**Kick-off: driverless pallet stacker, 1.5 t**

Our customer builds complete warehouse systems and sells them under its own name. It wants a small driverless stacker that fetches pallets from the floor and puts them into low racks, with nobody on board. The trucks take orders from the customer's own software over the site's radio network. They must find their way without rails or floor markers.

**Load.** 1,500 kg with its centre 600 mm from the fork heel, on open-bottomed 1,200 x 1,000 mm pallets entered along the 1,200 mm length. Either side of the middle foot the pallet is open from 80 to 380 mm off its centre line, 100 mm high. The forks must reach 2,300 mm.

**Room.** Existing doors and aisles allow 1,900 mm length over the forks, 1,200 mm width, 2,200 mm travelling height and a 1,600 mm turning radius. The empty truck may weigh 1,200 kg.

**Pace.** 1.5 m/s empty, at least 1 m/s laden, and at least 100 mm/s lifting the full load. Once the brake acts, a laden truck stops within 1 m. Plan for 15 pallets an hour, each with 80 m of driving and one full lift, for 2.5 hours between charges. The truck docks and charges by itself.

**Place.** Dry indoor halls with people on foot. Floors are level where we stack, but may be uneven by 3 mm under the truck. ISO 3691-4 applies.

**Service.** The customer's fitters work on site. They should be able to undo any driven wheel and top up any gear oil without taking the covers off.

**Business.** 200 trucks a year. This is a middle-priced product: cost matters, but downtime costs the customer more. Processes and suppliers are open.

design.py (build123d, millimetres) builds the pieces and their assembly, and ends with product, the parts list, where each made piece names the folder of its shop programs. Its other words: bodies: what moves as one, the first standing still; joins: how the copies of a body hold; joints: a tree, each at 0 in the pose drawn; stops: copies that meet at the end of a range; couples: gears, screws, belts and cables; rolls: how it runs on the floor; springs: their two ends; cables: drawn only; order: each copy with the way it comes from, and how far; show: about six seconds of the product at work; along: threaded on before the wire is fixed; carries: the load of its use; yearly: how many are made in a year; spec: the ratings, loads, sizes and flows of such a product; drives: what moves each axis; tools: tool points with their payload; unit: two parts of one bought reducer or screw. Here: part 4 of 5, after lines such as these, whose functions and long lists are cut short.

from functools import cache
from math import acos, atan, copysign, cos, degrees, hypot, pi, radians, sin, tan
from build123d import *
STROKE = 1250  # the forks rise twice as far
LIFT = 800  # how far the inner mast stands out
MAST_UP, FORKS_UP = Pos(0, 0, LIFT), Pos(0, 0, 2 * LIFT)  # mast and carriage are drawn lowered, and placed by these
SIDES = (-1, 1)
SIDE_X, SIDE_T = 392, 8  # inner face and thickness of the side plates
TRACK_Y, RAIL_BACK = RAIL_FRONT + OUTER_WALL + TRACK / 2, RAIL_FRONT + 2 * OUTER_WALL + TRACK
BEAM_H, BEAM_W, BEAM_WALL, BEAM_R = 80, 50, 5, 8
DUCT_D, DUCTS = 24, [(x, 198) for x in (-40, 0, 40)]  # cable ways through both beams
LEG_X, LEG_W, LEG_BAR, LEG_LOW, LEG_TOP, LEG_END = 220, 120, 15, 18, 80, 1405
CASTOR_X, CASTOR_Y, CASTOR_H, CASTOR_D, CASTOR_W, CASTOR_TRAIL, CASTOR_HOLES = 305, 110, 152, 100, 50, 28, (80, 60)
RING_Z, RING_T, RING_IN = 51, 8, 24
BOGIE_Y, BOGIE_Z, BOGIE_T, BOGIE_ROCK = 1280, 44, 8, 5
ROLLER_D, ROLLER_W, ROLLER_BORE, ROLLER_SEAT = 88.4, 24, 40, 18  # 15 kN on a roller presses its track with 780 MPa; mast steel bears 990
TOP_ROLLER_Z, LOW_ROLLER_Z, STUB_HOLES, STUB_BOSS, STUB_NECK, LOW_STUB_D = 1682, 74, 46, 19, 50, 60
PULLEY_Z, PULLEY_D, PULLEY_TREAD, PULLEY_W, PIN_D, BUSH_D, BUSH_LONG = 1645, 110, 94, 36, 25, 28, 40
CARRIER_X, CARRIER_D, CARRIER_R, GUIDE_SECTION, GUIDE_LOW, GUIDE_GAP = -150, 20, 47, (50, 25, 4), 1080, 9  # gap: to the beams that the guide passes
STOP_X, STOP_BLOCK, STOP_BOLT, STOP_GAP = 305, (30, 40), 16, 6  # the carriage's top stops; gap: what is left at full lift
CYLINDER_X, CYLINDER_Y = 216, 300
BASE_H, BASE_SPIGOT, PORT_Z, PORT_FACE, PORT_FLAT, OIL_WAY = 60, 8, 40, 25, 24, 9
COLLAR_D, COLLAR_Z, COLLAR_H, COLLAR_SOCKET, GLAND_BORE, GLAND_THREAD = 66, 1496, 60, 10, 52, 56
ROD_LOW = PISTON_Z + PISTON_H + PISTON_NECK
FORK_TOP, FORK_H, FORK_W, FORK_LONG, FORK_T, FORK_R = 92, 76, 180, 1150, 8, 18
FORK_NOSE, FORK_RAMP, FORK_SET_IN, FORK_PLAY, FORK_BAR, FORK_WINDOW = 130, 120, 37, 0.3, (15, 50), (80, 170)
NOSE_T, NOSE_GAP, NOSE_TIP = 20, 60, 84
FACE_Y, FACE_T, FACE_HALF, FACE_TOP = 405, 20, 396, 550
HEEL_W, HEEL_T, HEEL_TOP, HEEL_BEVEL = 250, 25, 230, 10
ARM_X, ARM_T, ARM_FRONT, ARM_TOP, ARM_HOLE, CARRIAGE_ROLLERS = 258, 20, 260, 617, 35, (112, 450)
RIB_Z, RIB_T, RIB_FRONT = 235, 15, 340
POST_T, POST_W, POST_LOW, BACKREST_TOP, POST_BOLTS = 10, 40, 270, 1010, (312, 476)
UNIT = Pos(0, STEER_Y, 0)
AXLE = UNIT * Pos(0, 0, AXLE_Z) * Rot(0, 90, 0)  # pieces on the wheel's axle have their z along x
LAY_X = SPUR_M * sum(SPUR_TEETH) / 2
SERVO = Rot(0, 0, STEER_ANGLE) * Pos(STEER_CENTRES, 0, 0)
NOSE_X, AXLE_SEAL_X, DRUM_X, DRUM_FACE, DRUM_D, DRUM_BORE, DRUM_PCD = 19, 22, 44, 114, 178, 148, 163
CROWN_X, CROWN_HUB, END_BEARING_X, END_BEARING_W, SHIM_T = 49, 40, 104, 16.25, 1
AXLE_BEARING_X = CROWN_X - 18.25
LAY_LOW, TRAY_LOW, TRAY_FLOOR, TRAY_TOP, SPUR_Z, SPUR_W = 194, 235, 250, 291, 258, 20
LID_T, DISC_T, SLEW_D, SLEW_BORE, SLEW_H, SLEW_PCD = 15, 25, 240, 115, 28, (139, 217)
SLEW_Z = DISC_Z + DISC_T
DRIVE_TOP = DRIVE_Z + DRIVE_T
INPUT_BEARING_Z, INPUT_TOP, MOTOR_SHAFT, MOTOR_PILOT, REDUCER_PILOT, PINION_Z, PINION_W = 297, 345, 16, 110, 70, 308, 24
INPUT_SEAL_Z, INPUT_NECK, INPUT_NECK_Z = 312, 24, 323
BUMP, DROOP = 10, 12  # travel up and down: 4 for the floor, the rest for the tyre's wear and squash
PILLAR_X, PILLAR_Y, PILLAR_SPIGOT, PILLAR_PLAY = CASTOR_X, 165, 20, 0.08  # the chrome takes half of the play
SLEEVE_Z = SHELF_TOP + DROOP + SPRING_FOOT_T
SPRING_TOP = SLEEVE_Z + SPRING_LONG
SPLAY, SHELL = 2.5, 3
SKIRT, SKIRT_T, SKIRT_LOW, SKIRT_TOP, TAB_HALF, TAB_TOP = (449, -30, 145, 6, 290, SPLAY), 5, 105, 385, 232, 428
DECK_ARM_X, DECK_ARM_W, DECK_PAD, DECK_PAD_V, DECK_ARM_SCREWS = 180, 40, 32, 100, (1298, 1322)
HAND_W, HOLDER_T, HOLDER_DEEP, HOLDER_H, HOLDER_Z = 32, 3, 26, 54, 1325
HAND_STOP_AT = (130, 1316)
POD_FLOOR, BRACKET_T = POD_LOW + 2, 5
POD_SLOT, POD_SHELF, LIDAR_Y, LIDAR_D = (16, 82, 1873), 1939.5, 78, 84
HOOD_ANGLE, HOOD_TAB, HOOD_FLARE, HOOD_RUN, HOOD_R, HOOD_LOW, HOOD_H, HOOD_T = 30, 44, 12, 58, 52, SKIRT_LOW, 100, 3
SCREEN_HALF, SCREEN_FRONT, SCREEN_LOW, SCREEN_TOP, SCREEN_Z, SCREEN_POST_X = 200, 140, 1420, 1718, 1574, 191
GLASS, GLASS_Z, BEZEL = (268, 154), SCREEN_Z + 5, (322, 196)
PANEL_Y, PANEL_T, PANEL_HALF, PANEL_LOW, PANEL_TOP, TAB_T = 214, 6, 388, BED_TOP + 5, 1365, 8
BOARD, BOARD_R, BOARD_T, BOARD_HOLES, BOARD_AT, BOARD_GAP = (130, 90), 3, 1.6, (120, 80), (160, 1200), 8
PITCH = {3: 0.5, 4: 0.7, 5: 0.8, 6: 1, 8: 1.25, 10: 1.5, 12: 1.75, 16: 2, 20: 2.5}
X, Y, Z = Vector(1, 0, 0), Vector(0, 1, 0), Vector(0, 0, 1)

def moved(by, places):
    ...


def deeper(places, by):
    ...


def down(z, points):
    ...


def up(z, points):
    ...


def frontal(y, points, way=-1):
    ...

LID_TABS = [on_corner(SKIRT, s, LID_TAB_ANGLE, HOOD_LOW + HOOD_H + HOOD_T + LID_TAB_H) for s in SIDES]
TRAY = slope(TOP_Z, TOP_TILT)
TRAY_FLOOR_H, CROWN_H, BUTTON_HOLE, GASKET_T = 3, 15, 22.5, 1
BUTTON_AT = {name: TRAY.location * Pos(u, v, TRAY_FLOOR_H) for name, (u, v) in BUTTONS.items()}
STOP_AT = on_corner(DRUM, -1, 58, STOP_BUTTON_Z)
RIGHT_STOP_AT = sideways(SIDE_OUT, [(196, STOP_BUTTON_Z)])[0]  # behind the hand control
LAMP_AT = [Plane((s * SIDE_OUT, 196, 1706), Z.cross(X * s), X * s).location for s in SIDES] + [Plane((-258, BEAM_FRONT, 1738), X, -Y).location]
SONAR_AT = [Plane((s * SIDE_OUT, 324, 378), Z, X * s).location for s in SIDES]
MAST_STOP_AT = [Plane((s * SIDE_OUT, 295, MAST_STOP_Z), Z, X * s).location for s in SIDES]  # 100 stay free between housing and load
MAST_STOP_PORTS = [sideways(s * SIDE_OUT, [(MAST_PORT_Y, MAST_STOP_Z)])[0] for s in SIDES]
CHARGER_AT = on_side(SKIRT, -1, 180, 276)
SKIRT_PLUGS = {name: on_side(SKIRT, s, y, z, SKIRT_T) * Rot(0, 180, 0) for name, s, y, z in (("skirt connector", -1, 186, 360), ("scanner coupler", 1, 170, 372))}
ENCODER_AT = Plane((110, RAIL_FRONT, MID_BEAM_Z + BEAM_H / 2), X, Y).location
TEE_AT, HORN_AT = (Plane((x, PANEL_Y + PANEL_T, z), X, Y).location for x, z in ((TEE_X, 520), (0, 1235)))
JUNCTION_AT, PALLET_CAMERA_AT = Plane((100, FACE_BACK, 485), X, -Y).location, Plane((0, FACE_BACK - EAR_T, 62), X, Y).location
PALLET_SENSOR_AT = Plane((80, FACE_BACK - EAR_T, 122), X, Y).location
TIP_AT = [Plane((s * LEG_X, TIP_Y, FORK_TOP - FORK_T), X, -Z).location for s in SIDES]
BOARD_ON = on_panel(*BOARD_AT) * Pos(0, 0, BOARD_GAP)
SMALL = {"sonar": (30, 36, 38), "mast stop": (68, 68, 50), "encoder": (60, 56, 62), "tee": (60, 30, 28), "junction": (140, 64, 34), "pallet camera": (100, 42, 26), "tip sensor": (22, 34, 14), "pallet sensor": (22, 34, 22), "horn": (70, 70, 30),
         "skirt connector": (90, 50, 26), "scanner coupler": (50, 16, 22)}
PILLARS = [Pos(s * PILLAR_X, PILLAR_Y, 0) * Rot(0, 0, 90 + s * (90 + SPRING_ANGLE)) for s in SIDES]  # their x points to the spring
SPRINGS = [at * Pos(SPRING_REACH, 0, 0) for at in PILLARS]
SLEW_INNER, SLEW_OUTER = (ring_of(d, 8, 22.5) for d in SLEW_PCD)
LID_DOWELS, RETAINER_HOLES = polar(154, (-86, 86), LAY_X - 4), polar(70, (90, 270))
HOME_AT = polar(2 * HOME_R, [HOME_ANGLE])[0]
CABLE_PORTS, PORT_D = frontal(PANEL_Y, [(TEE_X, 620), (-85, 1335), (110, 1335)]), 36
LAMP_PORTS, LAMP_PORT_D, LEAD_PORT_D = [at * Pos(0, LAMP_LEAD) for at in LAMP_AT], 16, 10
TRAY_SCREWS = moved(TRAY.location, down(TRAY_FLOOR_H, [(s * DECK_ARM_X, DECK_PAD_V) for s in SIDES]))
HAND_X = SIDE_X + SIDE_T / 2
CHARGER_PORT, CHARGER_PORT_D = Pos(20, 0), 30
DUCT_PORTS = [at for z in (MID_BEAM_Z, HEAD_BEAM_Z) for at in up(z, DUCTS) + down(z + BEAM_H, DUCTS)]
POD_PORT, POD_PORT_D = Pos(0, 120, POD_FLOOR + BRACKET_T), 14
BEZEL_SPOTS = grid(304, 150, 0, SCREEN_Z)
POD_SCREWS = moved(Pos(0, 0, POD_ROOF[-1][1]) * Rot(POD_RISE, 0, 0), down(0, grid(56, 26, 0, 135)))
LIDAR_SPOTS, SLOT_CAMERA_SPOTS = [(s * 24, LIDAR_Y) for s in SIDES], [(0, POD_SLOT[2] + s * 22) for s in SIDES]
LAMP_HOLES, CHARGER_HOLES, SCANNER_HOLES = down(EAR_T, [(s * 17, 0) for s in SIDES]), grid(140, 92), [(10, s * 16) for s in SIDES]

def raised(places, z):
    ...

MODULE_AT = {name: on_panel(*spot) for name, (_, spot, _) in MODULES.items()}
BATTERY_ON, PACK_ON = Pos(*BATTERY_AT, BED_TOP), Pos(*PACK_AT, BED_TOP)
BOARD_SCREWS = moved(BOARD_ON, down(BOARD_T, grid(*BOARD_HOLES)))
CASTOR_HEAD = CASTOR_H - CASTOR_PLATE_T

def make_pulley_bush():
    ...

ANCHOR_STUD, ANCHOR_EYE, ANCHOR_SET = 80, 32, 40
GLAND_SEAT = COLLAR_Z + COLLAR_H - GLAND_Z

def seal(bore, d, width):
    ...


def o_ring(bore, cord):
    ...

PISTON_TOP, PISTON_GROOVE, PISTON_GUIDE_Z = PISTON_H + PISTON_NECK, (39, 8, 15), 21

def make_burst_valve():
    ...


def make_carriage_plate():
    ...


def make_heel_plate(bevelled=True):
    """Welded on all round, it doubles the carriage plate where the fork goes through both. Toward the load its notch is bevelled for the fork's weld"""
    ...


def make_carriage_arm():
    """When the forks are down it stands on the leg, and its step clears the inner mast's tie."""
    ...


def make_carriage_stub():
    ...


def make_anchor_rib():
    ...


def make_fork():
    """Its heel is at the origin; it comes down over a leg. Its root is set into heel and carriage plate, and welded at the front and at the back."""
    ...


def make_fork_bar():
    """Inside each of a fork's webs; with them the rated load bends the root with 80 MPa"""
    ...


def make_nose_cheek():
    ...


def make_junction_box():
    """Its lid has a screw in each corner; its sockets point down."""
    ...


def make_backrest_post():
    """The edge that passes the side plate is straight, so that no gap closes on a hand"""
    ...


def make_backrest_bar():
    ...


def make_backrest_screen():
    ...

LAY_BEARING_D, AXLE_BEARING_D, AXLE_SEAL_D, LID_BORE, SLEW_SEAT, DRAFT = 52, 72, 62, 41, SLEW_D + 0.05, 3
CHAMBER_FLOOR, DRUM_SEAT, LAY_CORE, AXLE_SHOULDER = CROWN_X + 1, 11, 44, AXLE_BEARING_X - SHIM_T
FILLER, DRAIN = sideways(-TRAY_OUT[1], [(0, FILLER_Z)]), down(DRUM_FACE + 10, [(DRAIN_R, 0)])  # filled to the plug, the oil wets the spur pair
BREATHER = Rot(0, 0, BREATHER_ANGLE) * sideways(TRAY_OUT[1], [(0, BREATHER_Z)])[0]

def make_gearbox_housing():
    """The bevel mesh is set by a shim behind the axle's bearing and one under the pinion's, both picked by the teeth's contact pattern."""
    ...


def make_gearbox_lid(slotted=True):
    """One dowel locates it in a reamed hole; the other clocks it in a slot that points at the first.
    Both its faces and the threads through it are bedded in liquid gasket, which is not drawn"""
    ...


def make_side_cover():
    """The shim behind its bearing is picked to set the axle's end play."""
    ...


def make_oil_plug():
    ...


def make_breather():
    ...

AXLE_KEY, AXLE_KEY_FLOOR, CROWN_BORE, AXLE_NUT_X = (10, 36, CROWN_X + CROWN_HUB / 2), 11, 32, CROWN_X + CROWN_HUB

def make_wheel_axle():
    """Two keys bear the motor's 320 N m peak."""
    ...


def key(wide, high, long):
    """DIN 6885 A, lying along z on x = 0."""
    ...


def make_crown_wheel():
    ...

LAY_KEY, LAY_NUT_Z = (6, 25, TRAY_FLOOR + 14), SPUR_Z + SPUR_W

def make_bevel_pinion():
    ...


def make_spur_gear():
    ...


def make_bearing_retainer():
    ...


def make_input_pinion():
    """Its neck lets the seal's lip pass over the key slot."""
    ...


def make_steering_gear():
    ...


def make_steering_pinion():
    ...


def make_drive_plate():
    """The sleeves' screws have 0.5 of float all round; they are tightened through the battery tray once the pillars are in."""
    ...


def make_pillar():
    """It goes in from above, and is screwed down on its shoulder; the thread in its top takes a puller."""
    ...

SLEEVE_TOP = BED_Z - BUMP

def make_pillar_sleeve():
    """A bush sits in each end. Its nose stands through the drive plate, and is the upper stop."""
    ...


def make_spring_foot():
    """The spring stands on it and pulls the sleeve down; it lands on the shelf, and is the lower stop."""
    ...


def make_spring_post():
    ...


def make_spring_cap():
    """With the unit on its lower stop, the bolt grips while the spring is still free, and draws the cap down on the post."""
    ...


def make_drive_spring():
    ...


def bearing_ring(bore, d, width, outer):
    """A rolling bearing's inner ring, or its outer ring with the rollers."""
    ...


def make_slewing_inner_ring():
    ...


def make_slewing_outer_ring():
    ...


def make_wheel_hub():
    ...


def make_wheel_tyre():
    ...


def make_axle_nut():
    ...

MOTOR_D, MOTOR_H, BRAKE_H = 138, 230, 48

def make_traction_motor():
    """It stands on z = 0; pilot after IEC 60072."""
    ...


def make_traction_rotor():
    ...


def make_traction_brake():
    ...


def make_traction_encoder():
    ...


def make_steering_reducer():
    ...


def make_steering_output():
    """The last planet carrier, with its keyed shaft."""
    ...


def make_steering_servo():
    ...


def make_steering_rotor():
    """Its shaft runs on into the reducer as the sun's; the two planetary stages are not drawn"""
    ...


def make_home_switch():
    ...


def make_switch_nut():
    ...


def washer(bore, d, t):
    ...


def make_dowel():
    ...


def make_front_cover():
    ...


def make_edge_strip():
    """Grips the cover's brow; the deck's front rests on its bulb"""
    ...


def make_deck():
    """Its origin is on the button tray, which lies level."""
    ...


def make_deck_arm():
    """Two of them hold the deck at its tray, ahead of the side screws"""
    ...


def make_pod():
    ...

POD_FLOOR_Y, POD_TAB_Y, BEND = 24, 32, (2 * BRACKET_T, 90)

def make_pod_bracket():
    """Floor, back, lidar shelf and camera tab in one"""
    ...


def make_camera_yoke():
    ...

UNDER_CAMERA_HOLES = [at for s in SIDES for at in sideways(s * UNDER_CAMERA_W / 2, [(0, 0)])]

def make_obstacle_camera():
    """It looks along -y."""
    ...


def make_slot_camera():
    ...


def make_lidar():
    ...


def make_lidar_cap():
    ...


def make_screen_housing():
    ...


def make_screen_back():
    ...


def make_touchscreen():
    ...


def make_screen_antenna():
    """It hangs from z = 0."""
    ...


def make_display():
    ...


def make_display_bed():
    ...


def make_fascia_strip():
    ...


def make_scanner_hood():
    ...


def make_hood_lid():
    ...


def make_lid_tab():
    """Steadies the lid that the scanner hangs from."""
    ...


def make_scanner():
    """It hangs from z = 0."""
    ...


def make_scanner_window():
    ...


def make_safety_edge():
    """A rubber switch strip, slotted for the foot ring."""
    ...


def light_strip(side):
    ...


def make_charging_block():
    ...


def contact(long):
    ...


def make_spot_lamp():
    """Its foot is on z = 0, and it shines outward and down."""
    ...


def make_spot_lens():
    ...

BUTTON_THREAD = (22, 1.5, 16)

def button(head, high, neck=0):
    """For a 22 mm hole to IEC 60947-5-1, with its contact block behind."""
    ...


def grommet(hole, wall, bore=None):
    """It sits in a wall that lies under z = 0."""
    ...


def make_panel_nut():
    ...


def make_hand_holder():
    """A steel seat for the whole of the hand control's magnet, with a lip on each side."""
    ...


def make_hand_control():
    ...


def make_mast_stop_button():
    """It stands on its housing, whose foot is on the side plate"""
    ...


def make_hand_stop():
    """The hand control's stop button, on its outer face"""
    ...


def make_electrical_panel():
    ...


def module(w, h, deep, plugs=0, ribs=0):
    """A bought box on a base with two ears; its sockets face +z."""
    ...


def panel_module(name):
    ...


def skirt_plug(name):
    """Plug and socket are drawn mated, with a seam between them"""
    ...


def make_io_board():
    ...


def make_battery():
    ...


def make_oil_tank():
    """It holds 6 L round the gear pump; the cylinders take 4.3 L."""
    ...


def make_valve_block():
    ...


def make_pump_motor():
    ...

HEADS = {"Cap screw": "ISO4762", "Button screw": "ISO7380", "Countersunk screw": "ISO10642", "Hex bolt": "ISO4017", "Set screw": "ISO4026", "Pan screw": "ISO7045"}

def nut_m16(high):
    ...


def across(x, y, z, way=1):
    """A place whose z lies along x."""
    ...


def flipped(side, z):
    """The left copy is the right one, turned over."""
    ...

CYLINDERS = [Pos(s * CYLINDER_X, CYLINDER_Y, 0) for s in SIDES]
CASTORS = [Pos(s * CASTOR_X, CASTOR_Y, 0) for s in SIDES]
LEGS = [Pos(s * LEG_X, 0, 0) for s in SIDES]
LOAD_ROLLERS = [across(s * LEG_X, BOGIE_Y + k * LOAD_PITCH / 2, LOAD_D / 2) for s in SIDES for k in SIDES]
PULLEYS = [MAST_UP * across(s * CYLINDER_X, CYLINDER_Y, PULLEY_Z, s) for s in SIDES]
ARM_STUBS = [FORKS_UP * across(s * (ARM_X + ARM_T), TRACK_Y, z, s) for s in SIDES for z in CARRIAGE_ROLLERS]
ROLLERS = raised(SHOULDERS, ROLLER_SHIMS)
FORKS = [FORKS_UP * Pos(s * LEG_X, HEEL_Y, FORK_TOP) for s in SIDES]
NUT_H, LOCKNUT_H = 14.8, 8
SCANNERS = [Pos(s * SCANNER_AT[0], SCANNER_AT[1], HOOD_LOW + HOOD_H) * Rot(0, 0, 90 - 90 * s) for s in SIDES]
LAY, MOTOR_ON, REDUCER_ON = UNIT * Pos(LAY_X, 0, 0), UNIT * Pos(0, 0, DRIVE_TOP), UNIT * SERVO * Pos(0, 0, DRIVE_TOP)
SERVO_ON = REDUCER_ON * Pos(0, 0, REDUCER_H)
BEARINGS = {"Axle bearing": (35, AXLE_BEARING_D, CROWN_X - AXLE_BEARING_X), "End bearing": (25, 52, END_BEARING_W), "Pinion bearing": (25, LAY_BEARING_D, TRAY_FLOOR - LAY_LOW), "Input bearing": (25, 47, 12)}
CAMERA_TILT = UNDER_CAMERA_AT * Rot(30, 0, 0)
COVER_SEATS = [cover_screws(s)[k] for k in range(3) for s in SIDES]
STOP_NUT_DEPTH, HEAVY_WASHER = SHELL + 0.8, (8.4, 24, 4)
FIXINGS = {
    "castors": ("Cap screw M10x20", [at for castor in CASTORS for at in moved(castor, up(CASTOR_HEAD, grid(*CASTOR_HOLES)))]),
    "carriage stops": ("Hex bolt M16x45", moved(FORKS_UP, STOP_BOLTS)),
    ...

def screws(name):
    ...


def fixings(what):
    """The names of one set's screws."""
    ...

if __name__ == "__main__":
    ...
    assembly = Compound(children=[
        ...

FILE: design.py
        *[at * Plane((0, -PORT_FACE, LEG_TOP + PORT_Z), X, -Y).location * make_burst_valve() for at in CYLINDERS],  # Burst valve
        FORKS_UP * make_carriage_plate(),  # Carriage plate-1
        *[FORKS_UP * Pos(s * (ARM_X + ARM_T / 2), 0, 0) * make_carriage_arm() for s in SIDES],  # Carriage arm
        *[at * make_carriage_stub() for at in ARM_STUBS],  # Carriage stub
        FORKS_UP * make_anchor_rib(),  # Anchor rib-1
        *[FORKS_UP * Pos(s * LEG_X, FACE_Y + HEEL_T / 2, 0) * make_heel_plate() for s in SIDES],  # Heel plate
        *[at * make_fork() for at in FORKS],  # Fork
        *[at * Pos(s * (FORK_W / 2 - FORK_T - FORK_BAR[0] / 2), 0, FORK_BAR[1] / 2 - FORK_H) * make_fork_bar() for at in FORKS for s in SIDES],  # Fork bar
        *[at * flipped(s, -FORK_T - NOSE_T / 2) * make_nose_cheek() for at in FORKS for s in SIDES],  # Nose cheek
        *[FORKS_UP * Pos(s * (FACE_HALF + POST_T / 2), 0, 0) * make_backrest_post() for s in SIDES],  # Backrest post
        FORKS_UP * make_backrest_bar(),  # Backrest bar-1
        FORKS_UP * make_backrest_screen(),  # Backrest screen-1
        FORKS_UP * JUNCTION_AT * make_junction_box(),  # Junction box-1
        FORKS_UP * PALLET_CAMERA_AT * module(*SMALL["pallet camera"]),  # Pallet camera-1
        FORKS_UP * PALLET_SENSOR_AT * module(*SMALL["pallet sensor"]),  # Pallet sensor-1
        *[FORKS_UP * at * module(*SMALL["tip sensor"]) for at in TIP_AT],  # Tip sensor
        UNIT * make_gearbox_housing(),  # Gearbox housing-1
        UNIT * make_gearbox_lid(),  # Gearbox lid-1
        *[at * make_dowel() for at in moved(UNIT, down(TRAY_TOP - 8, LID_DOWELS))],  # Dowel
        AXLE * make_side_cover(),  # Side cover-1
        AXLE * Pos(0, 0, DRUM_FACE - 5) * o_ring(144, 2.5),  # Cover O-ring-1
        AXLE * make_wheel_axle(),  # Wheel axle-1
        *[AXLE * Rot(0, 0, turn) * Pos(AXLE_KEY_FLOOR, 0, AXLE_KEY[2]) * key(AXLE_KEY[0], 8, AXLE_KEY[1]) for turn in (0, 180)],  # Axle key
        AXLE * make_crown_wheel(),  # Crown wheel-1
        AXLE * Pos(0, 0, AXLE_NUT_X) * make_axle_nut(),  # Axle nut-1
        AXLE * Pos(0, 0, AXLE_SEAL_X) * seal(45, AXLE_SEAL_D + 0.2, 7),  # Axle seal-1
        AXLE * Pos(0, 0, AXLE_SHOULDER) * washer(56, 71.9, SHIM_T),  # Crown shim-1
        AXLE * Pos(0, 0, AXLE_BEARING_X) * bearing_ring(*BEARINGS["Axle bearing"], False),  # Axle bearing cone-1
        AXLE * Pos(0, 0, AXLE_BEARING_X) * bearing_ring(*BEARINGS["Axle bearing"], True),  # Axle bearing cup-1
        AXLE * Pos(0, 0, END_BEARING_X) * bearing_ring(*BEARINGS["End bearing"], False),  # End bearing cone-1
        AXLE * Pos(0, 0, END_BEARING_X) * bearing_ring(*BEARINGS["End bearing"], True),  # End bearing cup-1
        AXLE * Pos(0, 0, END_BEARING_X - 2) * washer(25.1, 35, 2),  # Support washer-1
        AXLE * Pos(0, 0, END_BEARING_X + END_BEARING_W) * washer(42, 51.9, SHIM_T),  # Bearing shim-1
        *[at * make_oil_plug() for at in moved(UNIT, FILLER) + moved(AXLE, DRAIN)],  # Oil plug
        UNIT * BREATHER * make_breather(),  # Breather-1
        AXLE * make_wheel_hub(),  # Wheel hub-1
        AXLE * make_wheel_tyre(),  # Wheel tyre-1
        LAY * make_bevel_pinion(),  # Bevel pinion-1
        LAY * Pos(0, 0, LAY_LOW - SHIM_T) * washer(25.1, 35, SHIM_T),  # Pinion shim-1
        LAY * Pos(0, 0, LAY_LOW) * bearing_ring(*BEARINGS["Pinion bearing"], False),  # Pinion bearing cone-1
        LAY * Pos(0, 0, LAY_LOW) * bearing_ring(*BEARINGS["Pinion bearing"], True),  # Pinion bearing cup-1
        LAY * Pos(0, 0, TRAY_FLOOR) * make_bearing_retainer(),  # Bearing retainer-1
        LAY * Pos(6.5, 0, LAY_KEY[2]) * key(LAY_KEY[0], 6, LAY_KEY[1]),  # Gear key-1
        LAY * make_spur_gear(),  # Spur gear-1
        LAY * Pos(0, 0, LAY_NUT_Z) * nut_m16(LOCKNUT_H),  # Gear nut-1
        UNIT * make_input_pinion(),  # Input pinion-1
        UNIT * Pos(0, 0, INPUT_BEARING_Z) * bearing_ring(*BEARINGS["Input bearing"], False),  # Input bearing inner-1
        UNIT * Pos(0, 0, INPUT_BEARING_Z) * bearing_ring(*BEARINGS["Input bearing"], True),  # Input bearing outer-1
        UNIT * Pos(0, 0, INPUT_SEAL_Z) * seal(25, 40.2, 7),  # Input seal-1
        UNIT * make_steering_gear(),  # Steering gear-1
        UNIT * Pos(0, 0, SLEW_Z) * make_slewing_inner_ring(),  # Slewing inner ring-1
        UNIT * Pos(0, 0, SLEW_Z) * make_slewing_outer_ring(),  # Slewing outer ring-1
        Location() * make_drive_plate(),  # Drive plate-1
        *[at * make_pillar() for at in PILLARS],  # Pillar
        *[at * washer(*HEAVY_WASHER) for at in raised(PILLARS, CASTOR_H - HEAVY_WASHER[2])],  # Pillar washer
        *[at * make_pillar_sleeve() for at in PILLARS],  # Pillar sleeve
        *[at * Pos(0, 0, z) * make_pulley_bush() for at in PILLARS for z in (SLEEVE_Z + BUSH_LONG / 2, SLEEVE_TOP - BUSH_LONG / 2)],  # Pillar bush
        *[at * make_spring_foot() for at in PILLARS],  # Spring foot
        *[at * make_spring_post() for at in SPRINGS],  # Spring post
        *[at * make_drive_spring() for at in raised(SPRINGS, SLEEVE_Z)],  # Drive spring
        *[at * make_spring_cap() for at in raised(SPRINGS, SPRING_TOP)],  # Spring cap
        MOTOR_ON * make_traction_motor(),  # Traction motor-1
        MOTOR_ON * make_traction_rotor(),  # Traction rotor-1
        MOTOR_ON * Pos(0, 0, MOTOR_H) * make_traction_brake(),  # Traction brake-1
        MOTOR_ON * Pos(0, 0, MOTOR_H + BRAKE_H) * make_traction_encoder(),  # Traction encoder-1
        REDUCER_ON * make_steering_reducer(),  # Steering reducer-1
        REDUCER_ON * make_steering_output(),  # Steering output-1
        SERVO_ON * make_steering_servo(),  # Steering servo-1
        SERVO_ON * make_steering_rotor(),  # Steering rotor-1
        UNIT * SERVO * make_steering_pinion(),  # Steering pinion-1
        UNIT * SERVO * Pos(0, 0, PINION_Z - 4) * washer(*HEAVY_WASHER),  # Pinion washer-1
        UNIT * Pos(*HOME_AT, SLEW_Z + 2) * make_home_switch(),  # Home switch-1
        UNIT * Pos(*HOME_AT, DRIVE_TOP) * make_switch_nut(),  # Switch nut-1
        Location() * make_electrical_panel(),  # Electrical panel-1
        *[at * grommet(PORT_D, PANEL_T) for at in CABLE_PORTS],  # Panel grommet

        LAMP_PORTS[2] * grommet(LEAD_PORT_D, BEAM_WALL),  # Lead grommet-1
        *[at * grommet(LAMP_PORT_D, SIDE_T) for at in LAMP_PORTS[:2] + MAST_STOP_PORTS],  # Lamp grommet
        *[at * grommet(DUCT_D, BEAM_WALL) for at in DUCT_PORTS],  # Duct grommet
        CHARGER_AT * CHARGER_PORT * grommet(CHARGER_PORT_D, SKIRT_T),  # Charger grommet-1
        POD_PORT * grommet(POD_PORT_D, BRACKET_T),  # Pod grommet-1
        MODULE_AT["traction controller"] * panel_module("traction controller"),  # Traction controller-1
        MODULE_AT["pump controller"] * panel_module("pump controller"),  # Pump controller-1
        MODULE_AT["steering drive"] * panel_module("steering drive"),  # Steering drive-1
        *[MODULE_AT[name] * panel_module(name) for name in ("drive contactor", "pump contactor")],  # Contactor
        *[MODULE_AT[name] * panel_module(name) for name in ("drive fuse", "pump fuse")],  # Main fuse
        MODULE_AT["steering fuse"] * panel_module("steering fuse"),  # Steering fuse-1
        MODULE_AT["charge fuse"] * panel_module("charge fuse"),  # Charge fuse-1
        MODULE_AT["converter"] * panel_module("converter"),  # Converter-1
        MODULE_AT["computer"] * panel_module("computer"),  # Computer-1
        MODULE_AT["safety controller"] * panel_module("safety controller"),  # Safety controller-1
        MODULE_AT["router"] * panel_module("router"),  # Router-1
        MODULE_AT["stop receiver"] * panel_module("stop receiver"),  # Stop receiver-1
        MODULE_AT["tilt sensor"] * panel_module("tilt sensor"),  # Tilt sensor-1
        BOARD_ON * make_io_board(),  # IO board-1
        *[at * washer(3.2, 6, BOARD_GAP) for at in deeper(BOARD_SCREWS, BOARD_T + BOARD_GAP)],  # Board spacer
        TEE_AT * module(*SMALL["tee"]),  # Distributor-1
        HORN_AT * module(*SMALL["horn"], ribs=5),  # Horn-1
        *[Pos(s * DECK_ARM_X, 0, 0) * make_deck_arm() for s in SIDES],  # Deck arm
        ENCODER_AT * module(*SMALL["encoder"]),  # Height encoder-1
        BATTERY_ON * make_battery(),  # Battery-1
        PACK_ON * make_oil_tank(),  # Oil tank-1
        PACK_ON * make_valve_block(),  # Valve block-1
        PACK_ON * make_pump_motor(),  # Pump motor-1
        Location() * make_front_cover(),  # Front cover-1
        Location() * make_edge_strip(),  # Edge strip-1
        *[at * washer(6.4, 16, 4) for at in deeper(COVER_SEATS[2:4], SHELL + 4)],  # Cover buffer
        *[at * washer(6.4, 14, GASKET_T) for at in COVER_SEATS + POD_SCREWS + TRAY_SCREWS],  # Cover washer
        Location() * light_strip(-1),  # Left light strip-1
        Location() * light_strip(1),  # Right light strip-1
        TRAY.location * make_deck(),  # Deck-1
        *[at * washer(6.4, 14, 7) for at in deeper(COVER_SEATS[4:] + POD_SCREWS[1::2], SHELL + 7)],  # Thick buffer
        *[at * washer(6.4, 14, 6) for at in deeper(POD_SCREWS[::2], SHELL + 6)],  # Pod buffer
        *[at * button(52, 38, 16) for at in (STOP_AT, RIGHT_STOP_AT)],  # Stop button
        BUTTON_AT["Key switch"] * button(22, 16),  # Key switch-1
        BUTTON_AT["Reset button"] * button(22, 9),  # Reset button-1
        BUTTON_AT["Start button"] * button(24, 11),  # Start button-1
        BUTTON_AT["Mode switch"] * button(26, 22),  # Mode switch-1
        *[at * washer(22, 29, GASKET_T) for at in (STOP_AT, *BUTTON_AT.values(), RIGHT_STOP_AT)],  # Button gasket
        *[at * make_panel_nut() for at in deeper([STOP_AT], STOP_NUT_DEPTH) + deeper(BUTTON_AT.values(), SHELL) + deeper([RIGHT_STOP_AT], SIDE_T)],  # Panel nut
        Location() * make_hand_holder(),  # Hand holder-1
        Location() * make_hand_control(),  # Hand control-1
        across(HAND_X + HAND_W / 2, *HAND_STOP_AT) * make_hand_stop(),  # Hand stop-1
        Location() * make_fascia_strip(),  # Fascia strip-1
        Location() * make_screen_housing(),  # Screen housing-1
        Location() * make_screen_back(),  # Screen back-1
        Location() * make_touchscreen(),  # Touchscreen-1
        Location() * make_display(),  # Display-1
        Location() * make_display_bed(),  # Display bed-1
        Pos(115, SCREEN_FRONT - 5.5, SCREEN_Z - BEZEL[1] / 2) * make_screen_antenna(),  # Screen antenna-1
        Location() * make_pod_bracket(),  # Pod bracket-1
        Location() * make_pod(),  # Pod-1
        Pos(0, LIDAR_Y, POD_SHELF) * make_lidar(),  # Lidar-1
        Pos(0, LIDAR_Y, POD_SHELF) * make_lidar_cap(),  # Lidar cap-1
        Location() * make_slot_camera(),  # Slot camera-1
        Location() * make_camera_yoke(),  # Camera yoke-1
        CAMERA_TILT * make_obstacle_camera(),  # Obstacle camera-1
        *[at * make_spot_lamp() for at in LAMP_AT],  # Spot lamp
        *[at * make_spot_lens() for at in LAMP_AT],  # Spot lens
        *[flipped(s, HOOD_LOW + HOOD_H / 2) * make_scanner_hood() for s in SIDES],  # Scanner hood
        *[flipped(s, HOOD_LOW + HOOD_H + HOOD_T / 2) * make_hood_lid() for s in SIDES],  # Hood lid
        *[at * make_lid_tab() for at in LID_TABS],  # Lid tab
        *[at * make_scanner() for at in SCANNERS],  # Scanner
        *[at * make_scanner_window() for at in SCANNERS],  # Scanner window
        Pos(0, 0, RING_Z + RING_T / 2) * make_safety_edge(),  # Safety edge-1
        CHARGER_AT * make_charging_block(),  # Charging block-1
        *[CHARGER_AT * Pos(0, s * 34) * contact(118) for s in SIDES],  # Power contact
        *[CHARGER_AT * Pos(s * 34, 0) * contact(50) for s in SIDES],  # Signal contact
        SKIRT_PLUGS["skirt connector"] * skirt_plug("skirt connector"),  # Skirt connector-1
        SKIRT_PLUGS["scanner coupler"] * skirt_plug("scanner coupler"),  # Scanner coupler-1
        *[at * module(*SMALL["sonar"]) for at in SONAR_AT],  # Sonar
        *[at * module(*SMALL["mast stop"]) for at in MAST_STOP_AT],  # Mast stop
        *[at * Pos(0, 0, SMALL["mast stop"][2]) * make_mast_stop_button() for at in MAST_STOP_AT],  # Mast stop button
        *screws("Button screw M4x8"),  # Button screw M4x8
        *screws("Button screw M4x10"),  # Button screw M4x10
        *screws("Button screw M5x8"),  # Button screw M5x8
        *screws("Button screw M5x10"),  # Button screw M5x10
        *screws("Button screw M5x16"),  # Button screw M5x16
        *screws("Button screw M6x12"),  # Button screw M6x12
        *screws("Button screw M6x16"),  # Button screw M6x16
        *screws("Button screw M6x20"),  # Button screw M6x20
        *screws("Button screw M8x16"),  # Button screw M8x16
        *screws("Cap screw M4x10"),  # Cap screw M4x10
        *screws("Cap screw M5x16"),  # Cap screw M5x16
        *screws("Cap screw M6x20"),  # Cap screw M6x20
        *screws("Cap screw M8x16"),  # Cap screw M8x16
        *screws("Cap screw M8x25"),  # Cap screw M8x25
        *screws("Cap screw M8x30"),  # Cap screw M8x30
        *screws("Cap screw M8x55"),  # Cap screw M8x55
        *screws("Cap screw M10x20"),  # Cap screw M10x20
        *screws("Cap screw M10x25"),  # Cap screw M10x25
        *screws("Cap screw M10x35"),  # Cap screw M10x35
        *screws("Countersunk screw M4x12"),  # Countersunk screw M4x12
        *screws("Countersunk screw M6x20"),  # Countersunk screw M6x20
        *screws("Countersunk screw M6x25"),  # Countersunk screw M6x25
        *screws("Countersunk screw M8x30"),  # Countersunk screw M8x30
        *screws("Countersunk screw M10x40"),  # Countersunk screw M10x40
        *screws("Countersunk screw M12x35"),  # Countersunk screw M12x35
        *screws("Hex bolt M10x25"),  # Hex bolt M10x25
        *screws("Hex bolt M12x35"),  # Hex bolt M12x35
        *screws("Hex bolt M12x60"),  # Hex bolt M12x60
        *screws("Hex bolt M16x45"),  # Hex bolt M16x45
        *screws("Pan screw M3x16"),  # Pan screw M3x16
        *screws("Set screw M5x25"),  # Set screw M5x25
        *screws("Set screw M6x16"),  # Set screw M6x16
    ])


# ================================================================ product
def copies(name, *numbers):
    return [f"{name}-{n}" for n in numbers or (1,)]


def pair(name):
    return copies(name, 1, 2)


def four(name):
    return copies(name, 1, 2, 3, 4)


def one(*names):
    return [f"{name}-1" for name in names]


def point(at):
    return [round(v, 2) for v in (at.position if isinstance(at, Location) else at)]


def threads(places, d, depth, pitch=None, male=False):
    return [{"male": male, "d": d, "pitch": pitch or PITCH[d], "from": point(at), "to": point(at * Pos(0, 0, -depth))} for at in places]


GREY, SKIRT_GREY, CHARCOAL, BLACK, CREAM = "#7c7c84 paint", "#65656d paint", "#3c3c46 paint", "#26262c paint", "#e0ded4 paint"
S355, S235, DC01, ALLOY = "structural steel S355", "mild steel S235", "steel DC01", "alloy steel 42CrMo4"
MADE = [
    (S355, GREY, ["Left side plate", "Right side plate", "Outer rail", "Mid beam", "Head beam", "Anchor plate", "Bulkhead", "Cross plate", "Shelf", "Battery tray", "Stop block", "Low stub", "Mast head", "Head bar", "Mast tie", "Yoke cheek", "Yoke foot",
                  "Carriage plate", "Carriage arm", "Carriage stub", "Anchor rib", "Heel plate", "Fork", "Fork bar", "Nose cheek", "Backrest post", "Backrest bar", "Drive plate"]),
    (S355, SKIRT_GREY, ["Inner leg bar", "Outer leg bar", "Leg roof", "Leg sole", "Leg tip", "Leg stay", "Bogie plate", "Skirt", "Foot ring"]),
    (S355, CHARCOAL, ["Cylinder base", "Barrel", "Cylinder collar"]),
    (S235, GREY, ["Carrier bracket", "Screen post", "Panel tab", "Skirt lug", "Deck arm", "Carrier guide", "Fascia strip"]),
    (S235, SKIRT_GREY, ["Hatch", "Vent plate", "Scanner hood", "Hood lid", "Lid tab", "Pod bracket", "Camera yoke"]),
    (S235, "#f6c832 paint", ["Hand holder"]),
    (DC01, BLACK, ["Backrest screen", "Screen housing", "Screen back"]),
    (ALLOY, "blackened steel", ["Bogie pin", "Roller axle", "Roller stub", "Pulley pin", "Long pulley pin", "Chain pulley", "Wheel axle", "Input pinion", "Steering gear", "Steering pinion"]),
    ("case-hardening steel 16MnCr5", "blackened steel", ["Spur gear"]),
    (S355, "blackened steel", ["Gearbox lid", "Side cover", "Bearing retainer", "Pillar sleeve", "Spring foot", "Spring post", "Spring cap"]),
    (ALLOY, "chrome", ["Pillar"]),
    ("spring steel", "blackened steel", ["Drive spring"]),
    ("ductile iron", CHARCOAL, ["Gearbox housing"]),
    ("ductile iron", "blackened steel", ["Gland", "Piston"]),
    ("hardened shaft steel", "chrome", ["Piston rod"]),
    ("acetal (POM)", "black plastic", ["Carrier pulley", "Side pad"]),
    ("aluminium 5052-H32", "aluminium", ["Electrical panel"]),
    ("ABS", CREAM, ["Front cover"]),
    ("ABS", CHARCOAL, ["Deck"]),
    ("ABS", "#f2f2ee paint", ["Pod"]),
    ("FR4", "green plastic", ["IO board"]),
]
pieces = {name: {"folder": name.lower().replace(" ", "_"), "material": material, "finish": finish} for material, finish, names in MADE for name in names}
pieces["Gland"]["threads"] = threads(down(GLAND_SEAT - 4, [(0, 0)]), GLAND_THREAD, 16, 2, True)
pieces["Cylinder collar"]["threads"] = threads(down(COLLAR_H, [(0, 0)]), GLAND_THREAD, 20, 2)
pieces["Piston"]["threads"] = threads(down(PISTON_TOP + 30, [(0, 0)]), 20, 25, male=True)
pieces["Piston rod"]["threads"] = threads(up(ROD_LOW, [(0, 0)]), 20, 34)
pieces |= {size: {"bought": f"{HEADS[size.rsplit(' ', 1)[0]]} {size.rsplit(' ', 1)[1]}"} for size, _ in FIXINGS.values()}
pieces |= {name: {"bought": size} for name, size in {"Anchor nut": "ISO4032 M16", "Anchor locknut": "ISO4035 M16", "Gear nut": "ISO4035 M16x1.5", "Dowel": "ISO2338 6x20", "Gland O-ring": "ORING 48x2.5", "Cover O-ring": "ORING 144x2.5",
                                                     "Input bearing inner": "BEARING 6005", "Input bearing outer": "BEARING 6005"}.items()}


def buy(sold_as, *parts):
    """One bought unit; each part is (name, material, finish, grams) and its threads."""
    for name, material, finish, grams, *tapped_holes in parts:
        pieces[name] = {"bought": sold_as, "material": material, "finish": finish, "grams": grams} | ({"threads": tapped_holes[0]} if tapped_holes else {})


PANEL_THREAD = threads(down(0, [(0, 0)]), BUTTON_THREAD[0], BUTTON_THREAD[2], BUTTON_THREAD[1], True)
TYRE, NBR, LENS = "#484244 plastic", "rubber NBR", "#9fd8ff plastic"
buy("load roller 80 x 70, polyurethane, two 6204 bearings", ("Load roller", "steel", TYRE, 1000), ("Load roller sleeve", "steel", "steel", 170))
buy("swivel castor 100 x 50, polyurethane, 550 kg", ("Castor plate", "steel", "zinc steel", 620), ("Castor fork", "steel", "zinc steel", 1050), ("Castor wheel", "steel", TYRE, 1150))
buy("hot-rolled mast I-profile 119 x 62 with track 89, steel 18MnNb6, cut to length", ("Inner rail", S355, GREY, 39000))
buy("mast roller bearing 40 x 88.4 x 24, sealed", ("Mast roller", "bearing steel 100Cr6", "steel", 600), ("Mast roller ring", "bearing steel 100Cr6", "steel", 200))
buy("wrapped bronze bush with PTFE lining 25 x 28 x 40", ("Pulley bush", "phosphor bronze", "bronze", 42))
buy("wrapped steel bush with PTFE lining 25 x 28 x 40", ("Pillar bush", "steel", "zinc steel", 38))
buy("pack of shims DIN 988 40 x 50, 2.5 high", ("Roller shims", "steel", "steel", 14))  # each pack is drawn as one ring
buy("pack of shims DIN 988 6 x 12, 2.5 high", ("Pad shims", "steel", "steel", 1.7))
buy("anchor bolt M16 for leaf chain BL534", ("Chain anchor", "steel", "blackened steel", 240, threads(down(0, [(0, 0)]), 16, ANCHOR_STUD, male=True)))
buy("rod seal 40 x 47 x 5.6", ("Rod seal", NBR, "blue rubber", 4))
buy("piston seal 47 x 39 x 6, polyurethane 94 Shore A, 400 bar", ("Piston seal", "TPU", "blue rubber", 4))
buy("PTFE guide strip 9.7 x 1.5, cut for a rod of 40", ("Rod guide strip", "PTFE", "brown plastic", 4))
buy("PTFE guide strip 9.7 x 1.5, cut for a bore of 47", ("Piston guide strip", "PTFE", "brown plastic", 4))
pieces["Rod guide strip"]["flexible"] = pieces["Piston guide strip"]["flexible"] = True
buy("rod wiper 40 x 48 x 5", ("Wiper", NBR, "black rubber", 4))
buy("hose-burst valve with banjo and sealing ring, M14 x 1.5, 350 bar", ("Burst valve", "steel", "zinc steel", 90, threads(down(0, [(0, 0)]), 14, 12, 1.5, True)))
buy("parallel key DIN 6885 A 10 x 8 x 36", ("Axle key", "steel", "steel", 21))
buy("parallel key DIN 6885 A 6 x 6 x 25", ("Gear key", "steel", "steel", 7))
buy("support washer DIN 988 25 x 35 x 2", ("Support washer", "steel", "steel", 7))
buy("shim DIN 988 42 x 52 x 1", ("Bearing shim", "steel", "steel", 6))
buy("shim DIN 988 56 x 72 x 1", ("Crown shim", "steel", "steel", 12))
buy("shim DIN 988 25 x 35 x 1", ("Pinion shim", "steel", "steel", 4))
buy("sintered gearbox breather, taper thread M8 x 1", ("Breather", "brass", "brass", 11, threads(down(2, [(0, 0)]), 8, 10, 1, True)))
buy("self-sealing taper plug DIN 906 M10 x 1", ("Oil plug", "steel", "zinc steel", 4, threads(down(0, [(0, 0)]), 10, 8, 1, True)))
buy("case-hardened bevel gear, module 3, 47 teeth", ("Crown wheel", "case-hardening steel 16MnCr5", "steel", 1400))
buy("case-hardened bevel pinion shaft, module 3, 10 teeth", ("Bevel pinion", "case-hardening steel 16MnCr5", "steel", 430, threads(down(LAY_NUT_Z + 10, [(0, 0)]), 16, 11, 1.5, True)))
buy("self-locking shaft nut M30 x 1.5", ("Axle nut", "steel", "blackened steel", 75, threads(down(12, [(0, 0)]), 30, 12, 1.5)))
buy("radial shaft seal 45 x 62 x 7", ("Axle seal", NBR, "black rubber", 18))
buy("radial shaft seal 25 x 40 x 7", ("Input seal", NBR, "black rubber", 9))
buy("tapered roller bearing 30207", ("Axle bearing cone", "steel", "steel", 120), ("Axle bearing cup", "steel", "steel", 210))
buy("tapered roller bearing 30205", ("End bearing cone", "steel", "steel", 50), ("End bearing cup", "steel", "steel", 100))
buy("matched pair of tapered roller bearings 30205 with spacers", ("Pinion bearing cone", "steel", "steel", 170), ("Pinion bearing cup", "steel", "steel", 310))  # drawn as one bearing
buy("drive wheel 230 x 75, polyurethane on iron", ("Wheel hub", "cast iron", CHARCOAL, 4400), ("Wheel tyre", "TPU", TYRE, 1080))
buy("crossed roller slewing ring 115 x 240 x 30, sealed", ("Slewing inner ring", "steel", "steel", 2500), ("Slewing outer ring", "steel", "steel", 4300, threads(down(SLEW_H + 2, SLEW_OUTER), 8, SLEW_H)))
buy("AC traction motor 24 V 1.5 kW 3000 rpm with 12 N m spring brake and safety encoder", ("Traction motor", "aluminium", "aluminium", 11500), ("Traction rotor", "steel", "steel", 5500), ("Traction brake", "steel", "zinc steel", 2600),
    ("Traction encoder", "aluminium", "black plastic", 220))
buy("servo gear motor 24 V 400 W with 50:1 planetary reducer and absolute safety encoder", ("Steering reducer", "steel", "zinc steel", 2700), ("Steering output", "steel", "steel", 650, threads(up(PINION_Z + 1 - DRIVE_TOP, [(0, 0)]), 8, 16)),
    ("Steering servo", "aluminium", "black plastic", 920), ("Steering rotor", "steel", "steel", 480))
buy("heavy washer DIN 6340 8.4 x 24 x 4", ("Pinion washer", "steel", "zinc steel", 12))
buy("heavy washer DIN 6340 8.4 x 24 x 4", ("Pillar washer", "steel", "zinc steel", 12))
buy("inductive switch M12 x 1, 24 V", ("Home switch", "brass", "nickel", 30, threads(down(62, [(0, 0)]), 12, 62, 1, True)))
buy("lock nut M12 x 1", ("Switch nut", "brass", "nickel", 4, threads(down(4, [(0, 0)]), 12, 4, 1)))
buy("AC traction controller 24 V 200 A, CAN, safe torque off", ("Traction controller", "aluminium", "black plastic", 1300))
buy("pump motor controller 24 V 275 A, CAN, safe torque off", ("Pump controller", "aluminium", "black plastic", 1300))
buy("servo drive 24 V 30 A, 60 A peak, CAN, safe torque off", ("Steering drive", "aluminium", "aluminium", 450))
buy("main contactor 24 V 250 A with precharge resistor and mirror contact", ("Contactor", "PA6-GF30 V0", "black plastic", 600))
buy("fuse 250 A in its holder", ("Main fuse", "PA6-GF30 V0", "red plastic", 120))
buy("fuse 125 A in its holder", ("Charge fuse", "PA6-GF30 V0", "red plastic", 120))
buy("fuse 40 A in its holder", ("Steering fuse", "PA6-GF30 V0", "red plastic", 45))
buy("isolated converter 24 V to 24 V 240 W, fused, with remote on and off", ("Converter", "aluminium", "aluminium", 520))
buy("fanless navigation computer 24 V 45 W with inertial unit", ("Computer", "aluminium", "aluminium", 1900))
buy("two-channel safety controller 24 V 12 W with encoder inputs and 2 A outputs", ("Safety controller", "PC-ABS V0", "yellow plastic", 780))
buy("safety radio receiver 24 V 3 W, two-channel stop output", ("Stop receiver", "PC-ABS V0", "yellow plastic", 180))
buy("two-channel safety tilt sensor 24 V 1 W", ("Tilt sensor", "aluminium", "black plastic", 120))
buy("emergency stop button in a housing, two break contacts, 24 V", ("Mast stop", "PC-ABS V0", "yellow plastic", 170), ("Mast stop button", "PA6", "#e0483c plastic", 25))
buy("modular plug and socket 24 V with two 125 A contacts, pilot pair and 8-pole insert", ("Skirt connector", "PA6-GF30 V0", "black plastic", 210))
buy("8-pole M12 plug and socket 24 V in a holder", ("Scanner coupler", "PA6-GF30 V0", "black plastic", 35))
buy("electronic horn 24 V 3 W, 95 dB", ("Horn", "ABS", "black plastic", 110))
buy("Ethernet switch and radio 24 V 8 W", ("Router", "aluminium", "blue paint", 330))
buy("spacer 3.2 x 6 x 8", ("Board spacer", "PA6", "white plastic", 0.2))
buy("hydraulic distributor block G3/8, 250 bar", ("Distributor", "steel", "zinc steel", 340))
buy("two-channel draw-wire encoder 2 m, 24 V", ("Height encoder", "aluminium", "black plastic", 450))
buy("lithium iron phosphate battery 24 V 180 Ah with management board on CAN, protection, thermistors, remote isolator and switched charge port", ("Battery", "steel", "#30343a paint", 52000))
buy("hydraulic power module 24 V 3 kW 12.5 MPa 12 L/min with 6 L tank", ("Oil tank", "steel", BLACK, 11000), ("Valve block", "aluminium", "aluminium", 3800), ("Pump motor", "steel", BLACK, 12000))
buy("sensor junction box 24 V, M12 sockets", ("Junction box", "aluminium", GREY, 420))
buy("3D pallet camera 24 V 8 W", ("Pallet camera", "aluminium", "black plastic", 260))
buy("fork-tip photocell 24 V 1 W", ("Tip sensor", "ABS", "black plastic", 25))
buy("pallet-in-place photocell 24 V 1 W", ("Pallet sensor", "ABS", "black plastic", 35))
buy("ultrasonic sensor 24 V 1 W", ("Sonar", "ABS", SKIRT_GREY, 70))
buy("clip-on rubber edge strip with bulb, for 3 mm sheet, 80 long", ("Edge strip", "rubber EPDM", "black rubber", 16))
buy("self-adhesive rubber washer 6.4 x 16 x 4", ("Cover buffer", "rubber EPDM", "black rubber", 1))
buy("rubber washer 6.4 x 14 x 1", ("Cover washer", "rubber EPDM", "black rubber", 0.2))
buy("gasket 22 x 29 x 1 for panel buttons", ("Button gasket", "rubber NBR", "black rubber", 0.3))
buy("self-adhesive rubber washer 6.4 x 14 x 7", ("Thick buffer", "rubber EPDM", "black rubber", 1))
buy("rubber washer 6.4 x 14 x 6", ("Pod buffer", "rubber EPDM", "black rubber", 1))
buy("rubber grommet 53.5 x 62 x 12", ("Barrel grommet", "rubber NBR", "black rubber", 15))
buy("rubber grommet 32 x 36 x 6", ("Panel grommet", "rubber EPDM", "black rubber", 4))
buy("rubber grommet 6 x 10 x 5", ("Lead grommet", "rubber EPDM", "black rubber", 1))
buy("rubber grommet 12 x 16 x 8", ("Lamp grommet", "rubber EPDM", "black rubber", 1.5))
buy("rubber grommet 20 x 24 x 5", ("Duct grommet", "rubber EPDM", "black rubber", 2))
buy("rubber grommet 26 x 30 x 5", ("Charger grommet", "rubber EPDM", "black rubber", 3))
buy("rubber grommet 10 x 14 x 5", ("Pod grommet", "rubber EPDM", "black rubber", 1))
buy("self-adhesive LED strip 24 V 5 W in silicone, left", ("Left light strip", "silicone", LENS, 40))
buy("self-adhesive LED strip 24 V 5 W in silicone, right", ("Right light strip", "silicone", LENS, 40))
buy("emergency stop button 22 mm, two break contacts, 24 V", ("Stop button", "PA6", "#e0483c plastic", 70, PANEL_THREAD))
buy("key switch 22 mm, two contacts, 24 V", ("Key switch", "PA6", "chrome", 50, PANEL_THREAD))
buy("push button 22 mm, 24 V", ("Reset button", "PA6", "black plastic", 30, PANEL_THREAD))
buy("lit push button 22 mm, 24 V", ("Start button", "PA6", "#5fe0b8 plastic", 30, PANEL_THREAD))
buy("selector switch 22 mm, 24 V", ("Mode switch", "PA6", "#d8d8dc plastic", 40, PANEL_THREAD))
buy("panel nut M22 x 1.5", ("Panel nut", "PA6", "black plastic", 2, threads(down(0, [(0, 0)]), 22, 5, 1.5)))
buy("safety radio hand control with stop button and 100 N magnet back", ("Hand control", "ABS", "#f6c832 plastic", 260), ("Hand stop", "PA6", "#e0483c plastic", 6))
buy("touchscreen display module 12 inch, 24 V 15 W", ("Touchscreen", "aluminium", "#38383e plastic", 1700, threads(frontal(SCREEN_FRONT, BEZEL_SPOTS, 1), 4, 8)), ("Display", "glass", "#3c4c6c plastic", 160),
    ("Display bed", "foam", "black rubber", 1), ("Screen antenna", "ABS", "#c8c8cc plastic", 6))
buy("3D navigation lidar 24 V 8 W", ("Lidar", "aluminium", "#20282e plastic", 330, threads(up(0, [(x, y - LIDAR_Y) for x, y in LIDAR_SPOTS]), 4, 7)), ("Lidar cap", "aluminium", "#5aa0c4 paint", 90))
buy("stereo depth camera 5 V 3 W", ("Slot camera", "aluminium", "black plastic", 80, threads(frontal(POD_TAB_Y, SLOT_CAMERA_SPOTS, 1), 4, 7)))
buy("3D obstacle camera 24 V 8 W", ("Obstacle camera", "aluminium", "#404046 paint", 380, threads(UNDER_CAMERA_HOLES, 5, 9)))
buy("blue LED warning spot lamp 24 V 6 W", ("Spot lamp", "aluminium", "#38383e paint", 300), ("Spot lens", "PC", "#b8ccff plastic", 20))
buy("safety laser scanner 270 degrees, 24 V 4 W", ("Scanner", "aluminium", "black plastic", 450, threads(down(0, SCANNER_HOLES), 4, 7)), ("Scanner window", "PC", "#4c8480 plastic", 60))
buy("rubber safety edge 44 x 46 with two break contacts, cut to length", ("Safety edge", "rubber EPDM", "#44444a rubber", 2700))
buy("charging contact module 24 V 100 A", ("Charging block", "PA6-GF30 V0", "#48484e plastic", 900), ("Power contact", "copper", "nickel", 90), ("Signal contact", "copper", "nickel", 38))

MAST_FRAME = pair("Inner rail") + pair("Stop block") + pair("Low stub") + four("Yoke cheek") + pair("Yoke foot") + one("Mast head", "Head bar", "Mast tie", "Carrier guide")
CARRIAGE_FRAME = one("Carriage plate", "Anchor rib") + pair("Carriage arm") + pair("Heel plate") + pair("Fork") + four("Fork bar") + four("Nose cheek") + four("Carriage stub")
ROLLER_STUBS = pair("Roller stub") + pair("Low stub") + four("Carriage stub")


def on_stubs(*numbers):
    """What stands still on these rollers' stubs."""
    return [c for name in ("Roller shims", "Mast roller ring", "Pad shims", "Side pad") for c in copies(name, *numbers)] + [fixings("side pads")[n - 1] for n in numbers]


bodies = {
    "chassis": one("Left side plate"),
    "inner mast": MAST_FRAME + on_stubs(3, 4) + one("Pulley pin", "Long pulley pin") + pair("Piston rod") + pair("Piston") + pair("Piston seal") + pair("Piston guide strip") + fixings("piston rods") + fixings("pulley pins"),
    "carriage": CARRIAGE_FRAME + on_stubs(5, 6, 7, 8) + pair("Backrest post") + one("Backrest bar", "Backrest screen", "Junction box", "Pallet camera", "Pallet sensor") + pair("Tip sensor")
    + [c for name in ("Chain anchor", "Anchor nut", "Anchor locknut") for c in copies(name, 3, 4)] + [c for what in ("backrest", "backrest screen", "carriage boxes", "tip sensors", "carriage stops") for c in fixings(what)],
    "drive plate": one("Drive plate", "Slewing outer ring", "Traction motor", "Traction brake", "Traction encoder", "Steering reducer", "Steering servo", "Home switch", "Switch nut")
    + pair("Pillar sleeve") + four("Pillar bush") + pair("Spring foot") + [c for what in ("sleeves", "spring feet", "outer ring", "traction motor", "reducer") for c in fixings(what)],
    "gearbox": one("Gearbox housing", "Gearbox lid", "Side cover", "Cover O-ring", "Axle seal", "Axle bearing cup", "End bearing cup", "Pinion bearing cup", "Bearing retainer", "Input bearing outer", "Input seal", "Steering gear",
                   "Slewing inner ring", "Bearing shim", "Crown shim", "Breather") + pair("Dowel") + pair("Oil plug") + [c for what in ("side cover", "gearbox lid", "retainer", "inner ring") for c in fixings(what)],
    "drive wheel": one("Wheel axle", "Crown wheel", "Axle nut", "Support washer", "Axle bearing cone", "End bearing cone", "Wheel hub", "Wheel tyre") + pair("Axle key") + fixings("wheel"),
    "layshaft": one("Bevel pinion", "Pinion shim", "Pinion bearing cone", "Gear key", "Spur gear", "Gear nut"),
    "traction rotor": one("Input pinion", "Input bearing inner", "Traction rotor"),
    "steering pinion": one("Steering pinion", "Steering output", "Pinion washer") + fixings("steering pinion"),
    "steering rotor": one("Steering rotor"),
    "carrier pulley": one("Carrier pulley"),
}


def hinge(name, on, at, axis, moves=None, **more):
    return {"name": name, "type": "hinge", "on": on, "moves": moves or name, "at": point(at), "axis": point(axis), **more}


joints = [
    {"name": "suspension", "type": "slide", "on": "chassis", "moves": "drive plate", "at": [0, PILLAR_Y, (SLEEVE_Z + SLEEVE_TOP) / 2], "axis": point(Z), "range": [-DROOP, BUMP], "holds_by": "load"},  # the floor holds it against the springs
    hinge("steering", "drive plate", UNIT * Pos(0, 0, SLEW_Z + SLEW_H / 2), Z, "gearbox", range=[-90, 90]),
    hinge("traction", "gearbox", AXLE * Pos(0, 0, LAY_X), X, "drive wheel"),
    {"name": "lift", "type": "slide", "on": "chassis", "moves": "inner mast", "at": [0, TRACK_Y, TOP_ROLLER_Z], "axis": point(Z), "range": [-LIFT, STROKE - LIFT]},
    {"name": "carriage", "type": "slide", "on": "inner mast", "moves": "carriage", "at": [0, TRACK_Y, 2 * LIFT + RIB_Z], "axis": point(Z), "range": [-LIFT, STROKE - LIFT + STOP_GAP]},
    hinge("layshaft", "gearbox", LAY * Pos(0, 0, LAY_LOW + 28), Z),
    hinge("traction rotor", "gearbox", UNIT * Pos(0, 0, INPUT_BEARING_Z + 6), Z),
    hinge("steering pinion", "drive plate", REDUCER_ON, Z),
    hinge("steering rotor", "drive plate", SERVO_ON, Z),
    hinge("carrier pulley", "inner mast", PULLEYS[0] * Pos(0, 0, -CYLINDER_X - CARRIER_X), X),
]
stops = [{"joint": "lift", "at": -LIFT, "between": one("Piston", "Cylinder base")}, {"joint": "lift", "at": STROKE - LIFT, "between": one("Piston", "Gland")},
         {"joint": "carriage", "at": STROKE - LIFT + STOP_GAP, "between": fixings("carriage stops")[:1] + one("Stop block")}, {"joint": "lift", "at": -LIFT, "between": one("Carriage arm", "Outer leg bar")},
         {"joint": "suspension", "at": -DROOP, "between": one("Spring foot", "Shelf")}, {"joint": "suspension", "at": BUMP, "between": one("Pillar sleeve", "Battery tray")}]
for n, (at, on) in enumerate(zip(ROLLERS, ["chassis"] * 2 + ["inner mast"] * 2 + ["carriage"] * 4), 1):
    bodies[f"mast roller {n}"] = copies("Mast roller", n)
    joints.append(hinge(f"mast roller {n}", on, at * Pos(0, 0, ROLLER_SEAT / 2), X))
wheels = [["traction", "Wheel tyre-1"]]
for n, hand in enumerate(("left", "right"), 1):
    both_of = (2 * n - 1, 2 * n)
    bodies |= {f"{hand} pulley": copies("Chain pulley", n) + copies("Pulley bush", n), f"{hand} castor": copies("Castor fork", n),
               f"{hand} castor wheel": copies("Castor wheel", n), f"{hand} bogie": copies("Bogie plate", *both_of) + copies("Roller axle", *both_of) + copies("Load roller sleeve", *both_of)}
    joints += [hinge(f"{hand} pulley", "inner mast", PULLEYS[n - 1], X),
               hinge(f"{hand} castor", "chassis", CASTORS[n - 1] * Pos(0, 0, CASTOR_HEAD - 12), Z),
               hinge(f"{hand} castor wheel", f"{hand} castor", CASTORS[n - 1] * Pos(0, CASTOR_TRAIL, CASTOR_D / 2), X),
               hinge(f"{hand} bogie", "chassis", LEGS[n - 1] * Pos(0, BOGIE_Y, BOGIE_Z), X, range=[-BOGIE_ROCK, BOGIE_ROCK], holds_by="load")]  # the floor holds it
    wheels.append([f"{hand} castor wheel", f"Castor wheel-{n}"])
    for k in both_of:
        bodies[f"load roller {k}"] = copies("Load roller", k)
        joints.append(hinge(f"load roller {k}", f"{hand} bogie", LOAD_ROLLERS[k - 1], X))
        wheels.append([f"load roller {k}", f"Load roller-{k}"])

# All welds are MIG. They are fillets, but for the butt welds at the barrels' feet and the head bar's knees, which fill their grooves through the whole wall; the barrels' are tested at 190 bar.
# At each fork's heel a single-bevel weld fills the heel plate's groove, under a fillet that runs 12 up the plate and 20 along the fork.
welds = [("Cross plate-1", c) for c in pair("Inner leg bar")] + [("Carrier bracket-1", "Mid beam-1"), ("Carrier guide-1", "Head bar-1"), ("Anchor rib-1", "Carriage plate-1"),
                                                                 ("Head bar-1", "Mast head-1"), ("Battery tray-1", "Cross plate-1")]
presses = [(f"Mast roller ring-{n}", c) for n, c in enumerate(ROLLER_STUBS, 1)] + [(c, "Gearbox housing-1") for c in pair("Dowel")]
presses += [one(a, b) for a, b in (("Axle bearing cone", "Wheel axle"), ("End bearing cone", "Wheel axle"), ("Pinion bearing cone", "Bevel pinion"), ("Input bearing inner", "Input pinion"), ("Axle seal", "Gearbox housing"),
                                   ("Input seal", "Steering gear"), ("Axle bearing cup", "Gearbox housing"), ("End bearing cup", "Side cover"))]
for n, plate in enumerate(one("Left side plate", "Right side plate"), 1):
    welds += [(plate, c) for c in one("Mid beam", "Head beam", "Foot ring", "Battery tray") + [f"{name}-{n}" for name in ("Outer rail", "Bulkhead", "Vent plate", "Shelf")] + copies("Skirt lug", 2 * n - 1, 2 * n)]
    welds += [(f"{a}-{n}", f"{b}-{n}") for a, b in (("Bulkhead", "Outer rail"), ("Bulkhead", "Inner leg bar"), ("Bulkhead", "Outer leg bar"), ("Bulkhead", "Leg roof"), ("Leg stay", "Outer leg bar"), ("Leg stay", "Outer rail"),
                                                   ("Barrel", "Cylinder base"), ("Barrel", "Cylinder collar"), ("Hood lid", "Scanner hood"), ("Lid tab", "Hood lid"))]
    welds += [(f"{a}-{n}", f"{b}-{n}") for a in ("Leg roof", "Leg sole", "Leg tip") for b in ("Inner leg bar", "Outer leg bar")]
    welds += [(shelf, c) for shelf in (f"Shelf-{n}", "Battery tray-1") for c in (f"Bulkhead-{n}", f"Inner leg bar-{n}")]
    welds += [(f"Anchor plate-{n}", "Mid beam-1"), (f"Screen post-{n}", "Mid beam-1"), (f"Screen post-{n}", "Head beam-1")] + [(c, f"Outer rail-{n}") for c in copies("Panel tab", 3 * n - 2, 3 * n - 1, 3 * n)]
    welds += [(f"Inner rail-{n}", c) for c in one("Mast head", "Head bar", "Mast tie") + [f"Stop block-{n}", f"Low stub-{n}"]]
    welds += [(cheek, c) for cheek in copies("Yoke cheek", 2 * n - 1, 2 * n) for c in ("Mast head-1", f"Yoke foot-{n}")]
    welds += [(f"Carriage arm-{n}", c) for c in one("Carriage plate", "Anchor rib") + copies("Carriage stub", 2 * n - 1, 2 * n)]
    welds += [(f"Heel plate-{n}", "Carriage plate-1"), (f"Backrest post-{n}", "Backrest bar-1")]
    welds += [(f"Fork-{n}", c) for c in [f"Heel plate-{n}", "Carriage plate-1"] + copies("Fork bar", 2 * n - 1, 2 * n) + copies("Nose cheek", 2 * n - 1, 2 * n)]
    presses += [(f"Pulley bush-{n}", f"Chain pulley-{n}"), (f"Wiper-{n}", f"Gland-{n}")] + [(c, f"Pillar sleeve-{n}") for c in copies("Pillar bush", 2 * n - 1, 2 * n)]
    presses += [(axle, c) for axle in copies("Roller axle", 2 * n - 1, 2 * n) for c in copies("Bogie plate", 2 * n - 1, 2 * n)]
joins = [[*two, "weld"] for two in welds] + [[*two, "press"] for two in presses]
joins += [[c, "Front cover-1", "glue"] for c in one("Left light strip", "Right light strip") + pair("Cover buffer")] + [[*two, "glue"] for two in zip(pair("Thick buffer"), one("Left side plate", "Right side plate"))]
joins += [["Safety edge-1", "Foot ring-1", "glue"], ["Hand control-1", "Hand holder-1", "magnet"], ["Edge strip-1", "Front cover-1", "clamp"]]


def put(names, way=None, travel=60):
    return {"put": names} | ({"from": point(way), "travel": travel} if way is not None else {})


def singly(names, ways, travel=60):
    return [put([name], way, travel) for name, way in zip(names, ways)]

def screwed(what):
    """A set's screws go in along their axes, those that point one way in one step."""
    size, places = FIXINGS[what]
    steps = {}
    for name, at in zip(fixings(what), places):
        steps.setdefault(tuple(point(Plane(at).z_dir)), []).append(name)
    return [put(names, way, int(size.split("x")[-1]) + 4) for way, names in steps.items()]


def group(name, steps, way=None, travel=60, path=None):
    return [{"group": name, "steps": steps}, put([f"@{name}"], way, travel) | ({"path": path} if path else {})]


def out_of(at):
    return Plane(at).z_dir


def grommet_steps(name, places, first=1):
    return [put(copies(name, n), out_of(at), 15) for n, at in enumerate(places, first)]


def roller_steps(*numbers):
    """Each roller is pressed on its stub, up to its shims, and its pad is screwed on."""
    return [put(names, out_of(ROLLERS[n - 1]), 30) for n in numbers
            for names in (copies("Roller shims", n), [f"Mast roller-{n}", f"Mast roller ring-{n}"], copies("Pad shims", n), copies("Side pad", n), fixings("side pads")[n - 1:n])]


INWARD, OUTWARD = (X, -X), (-X, X)
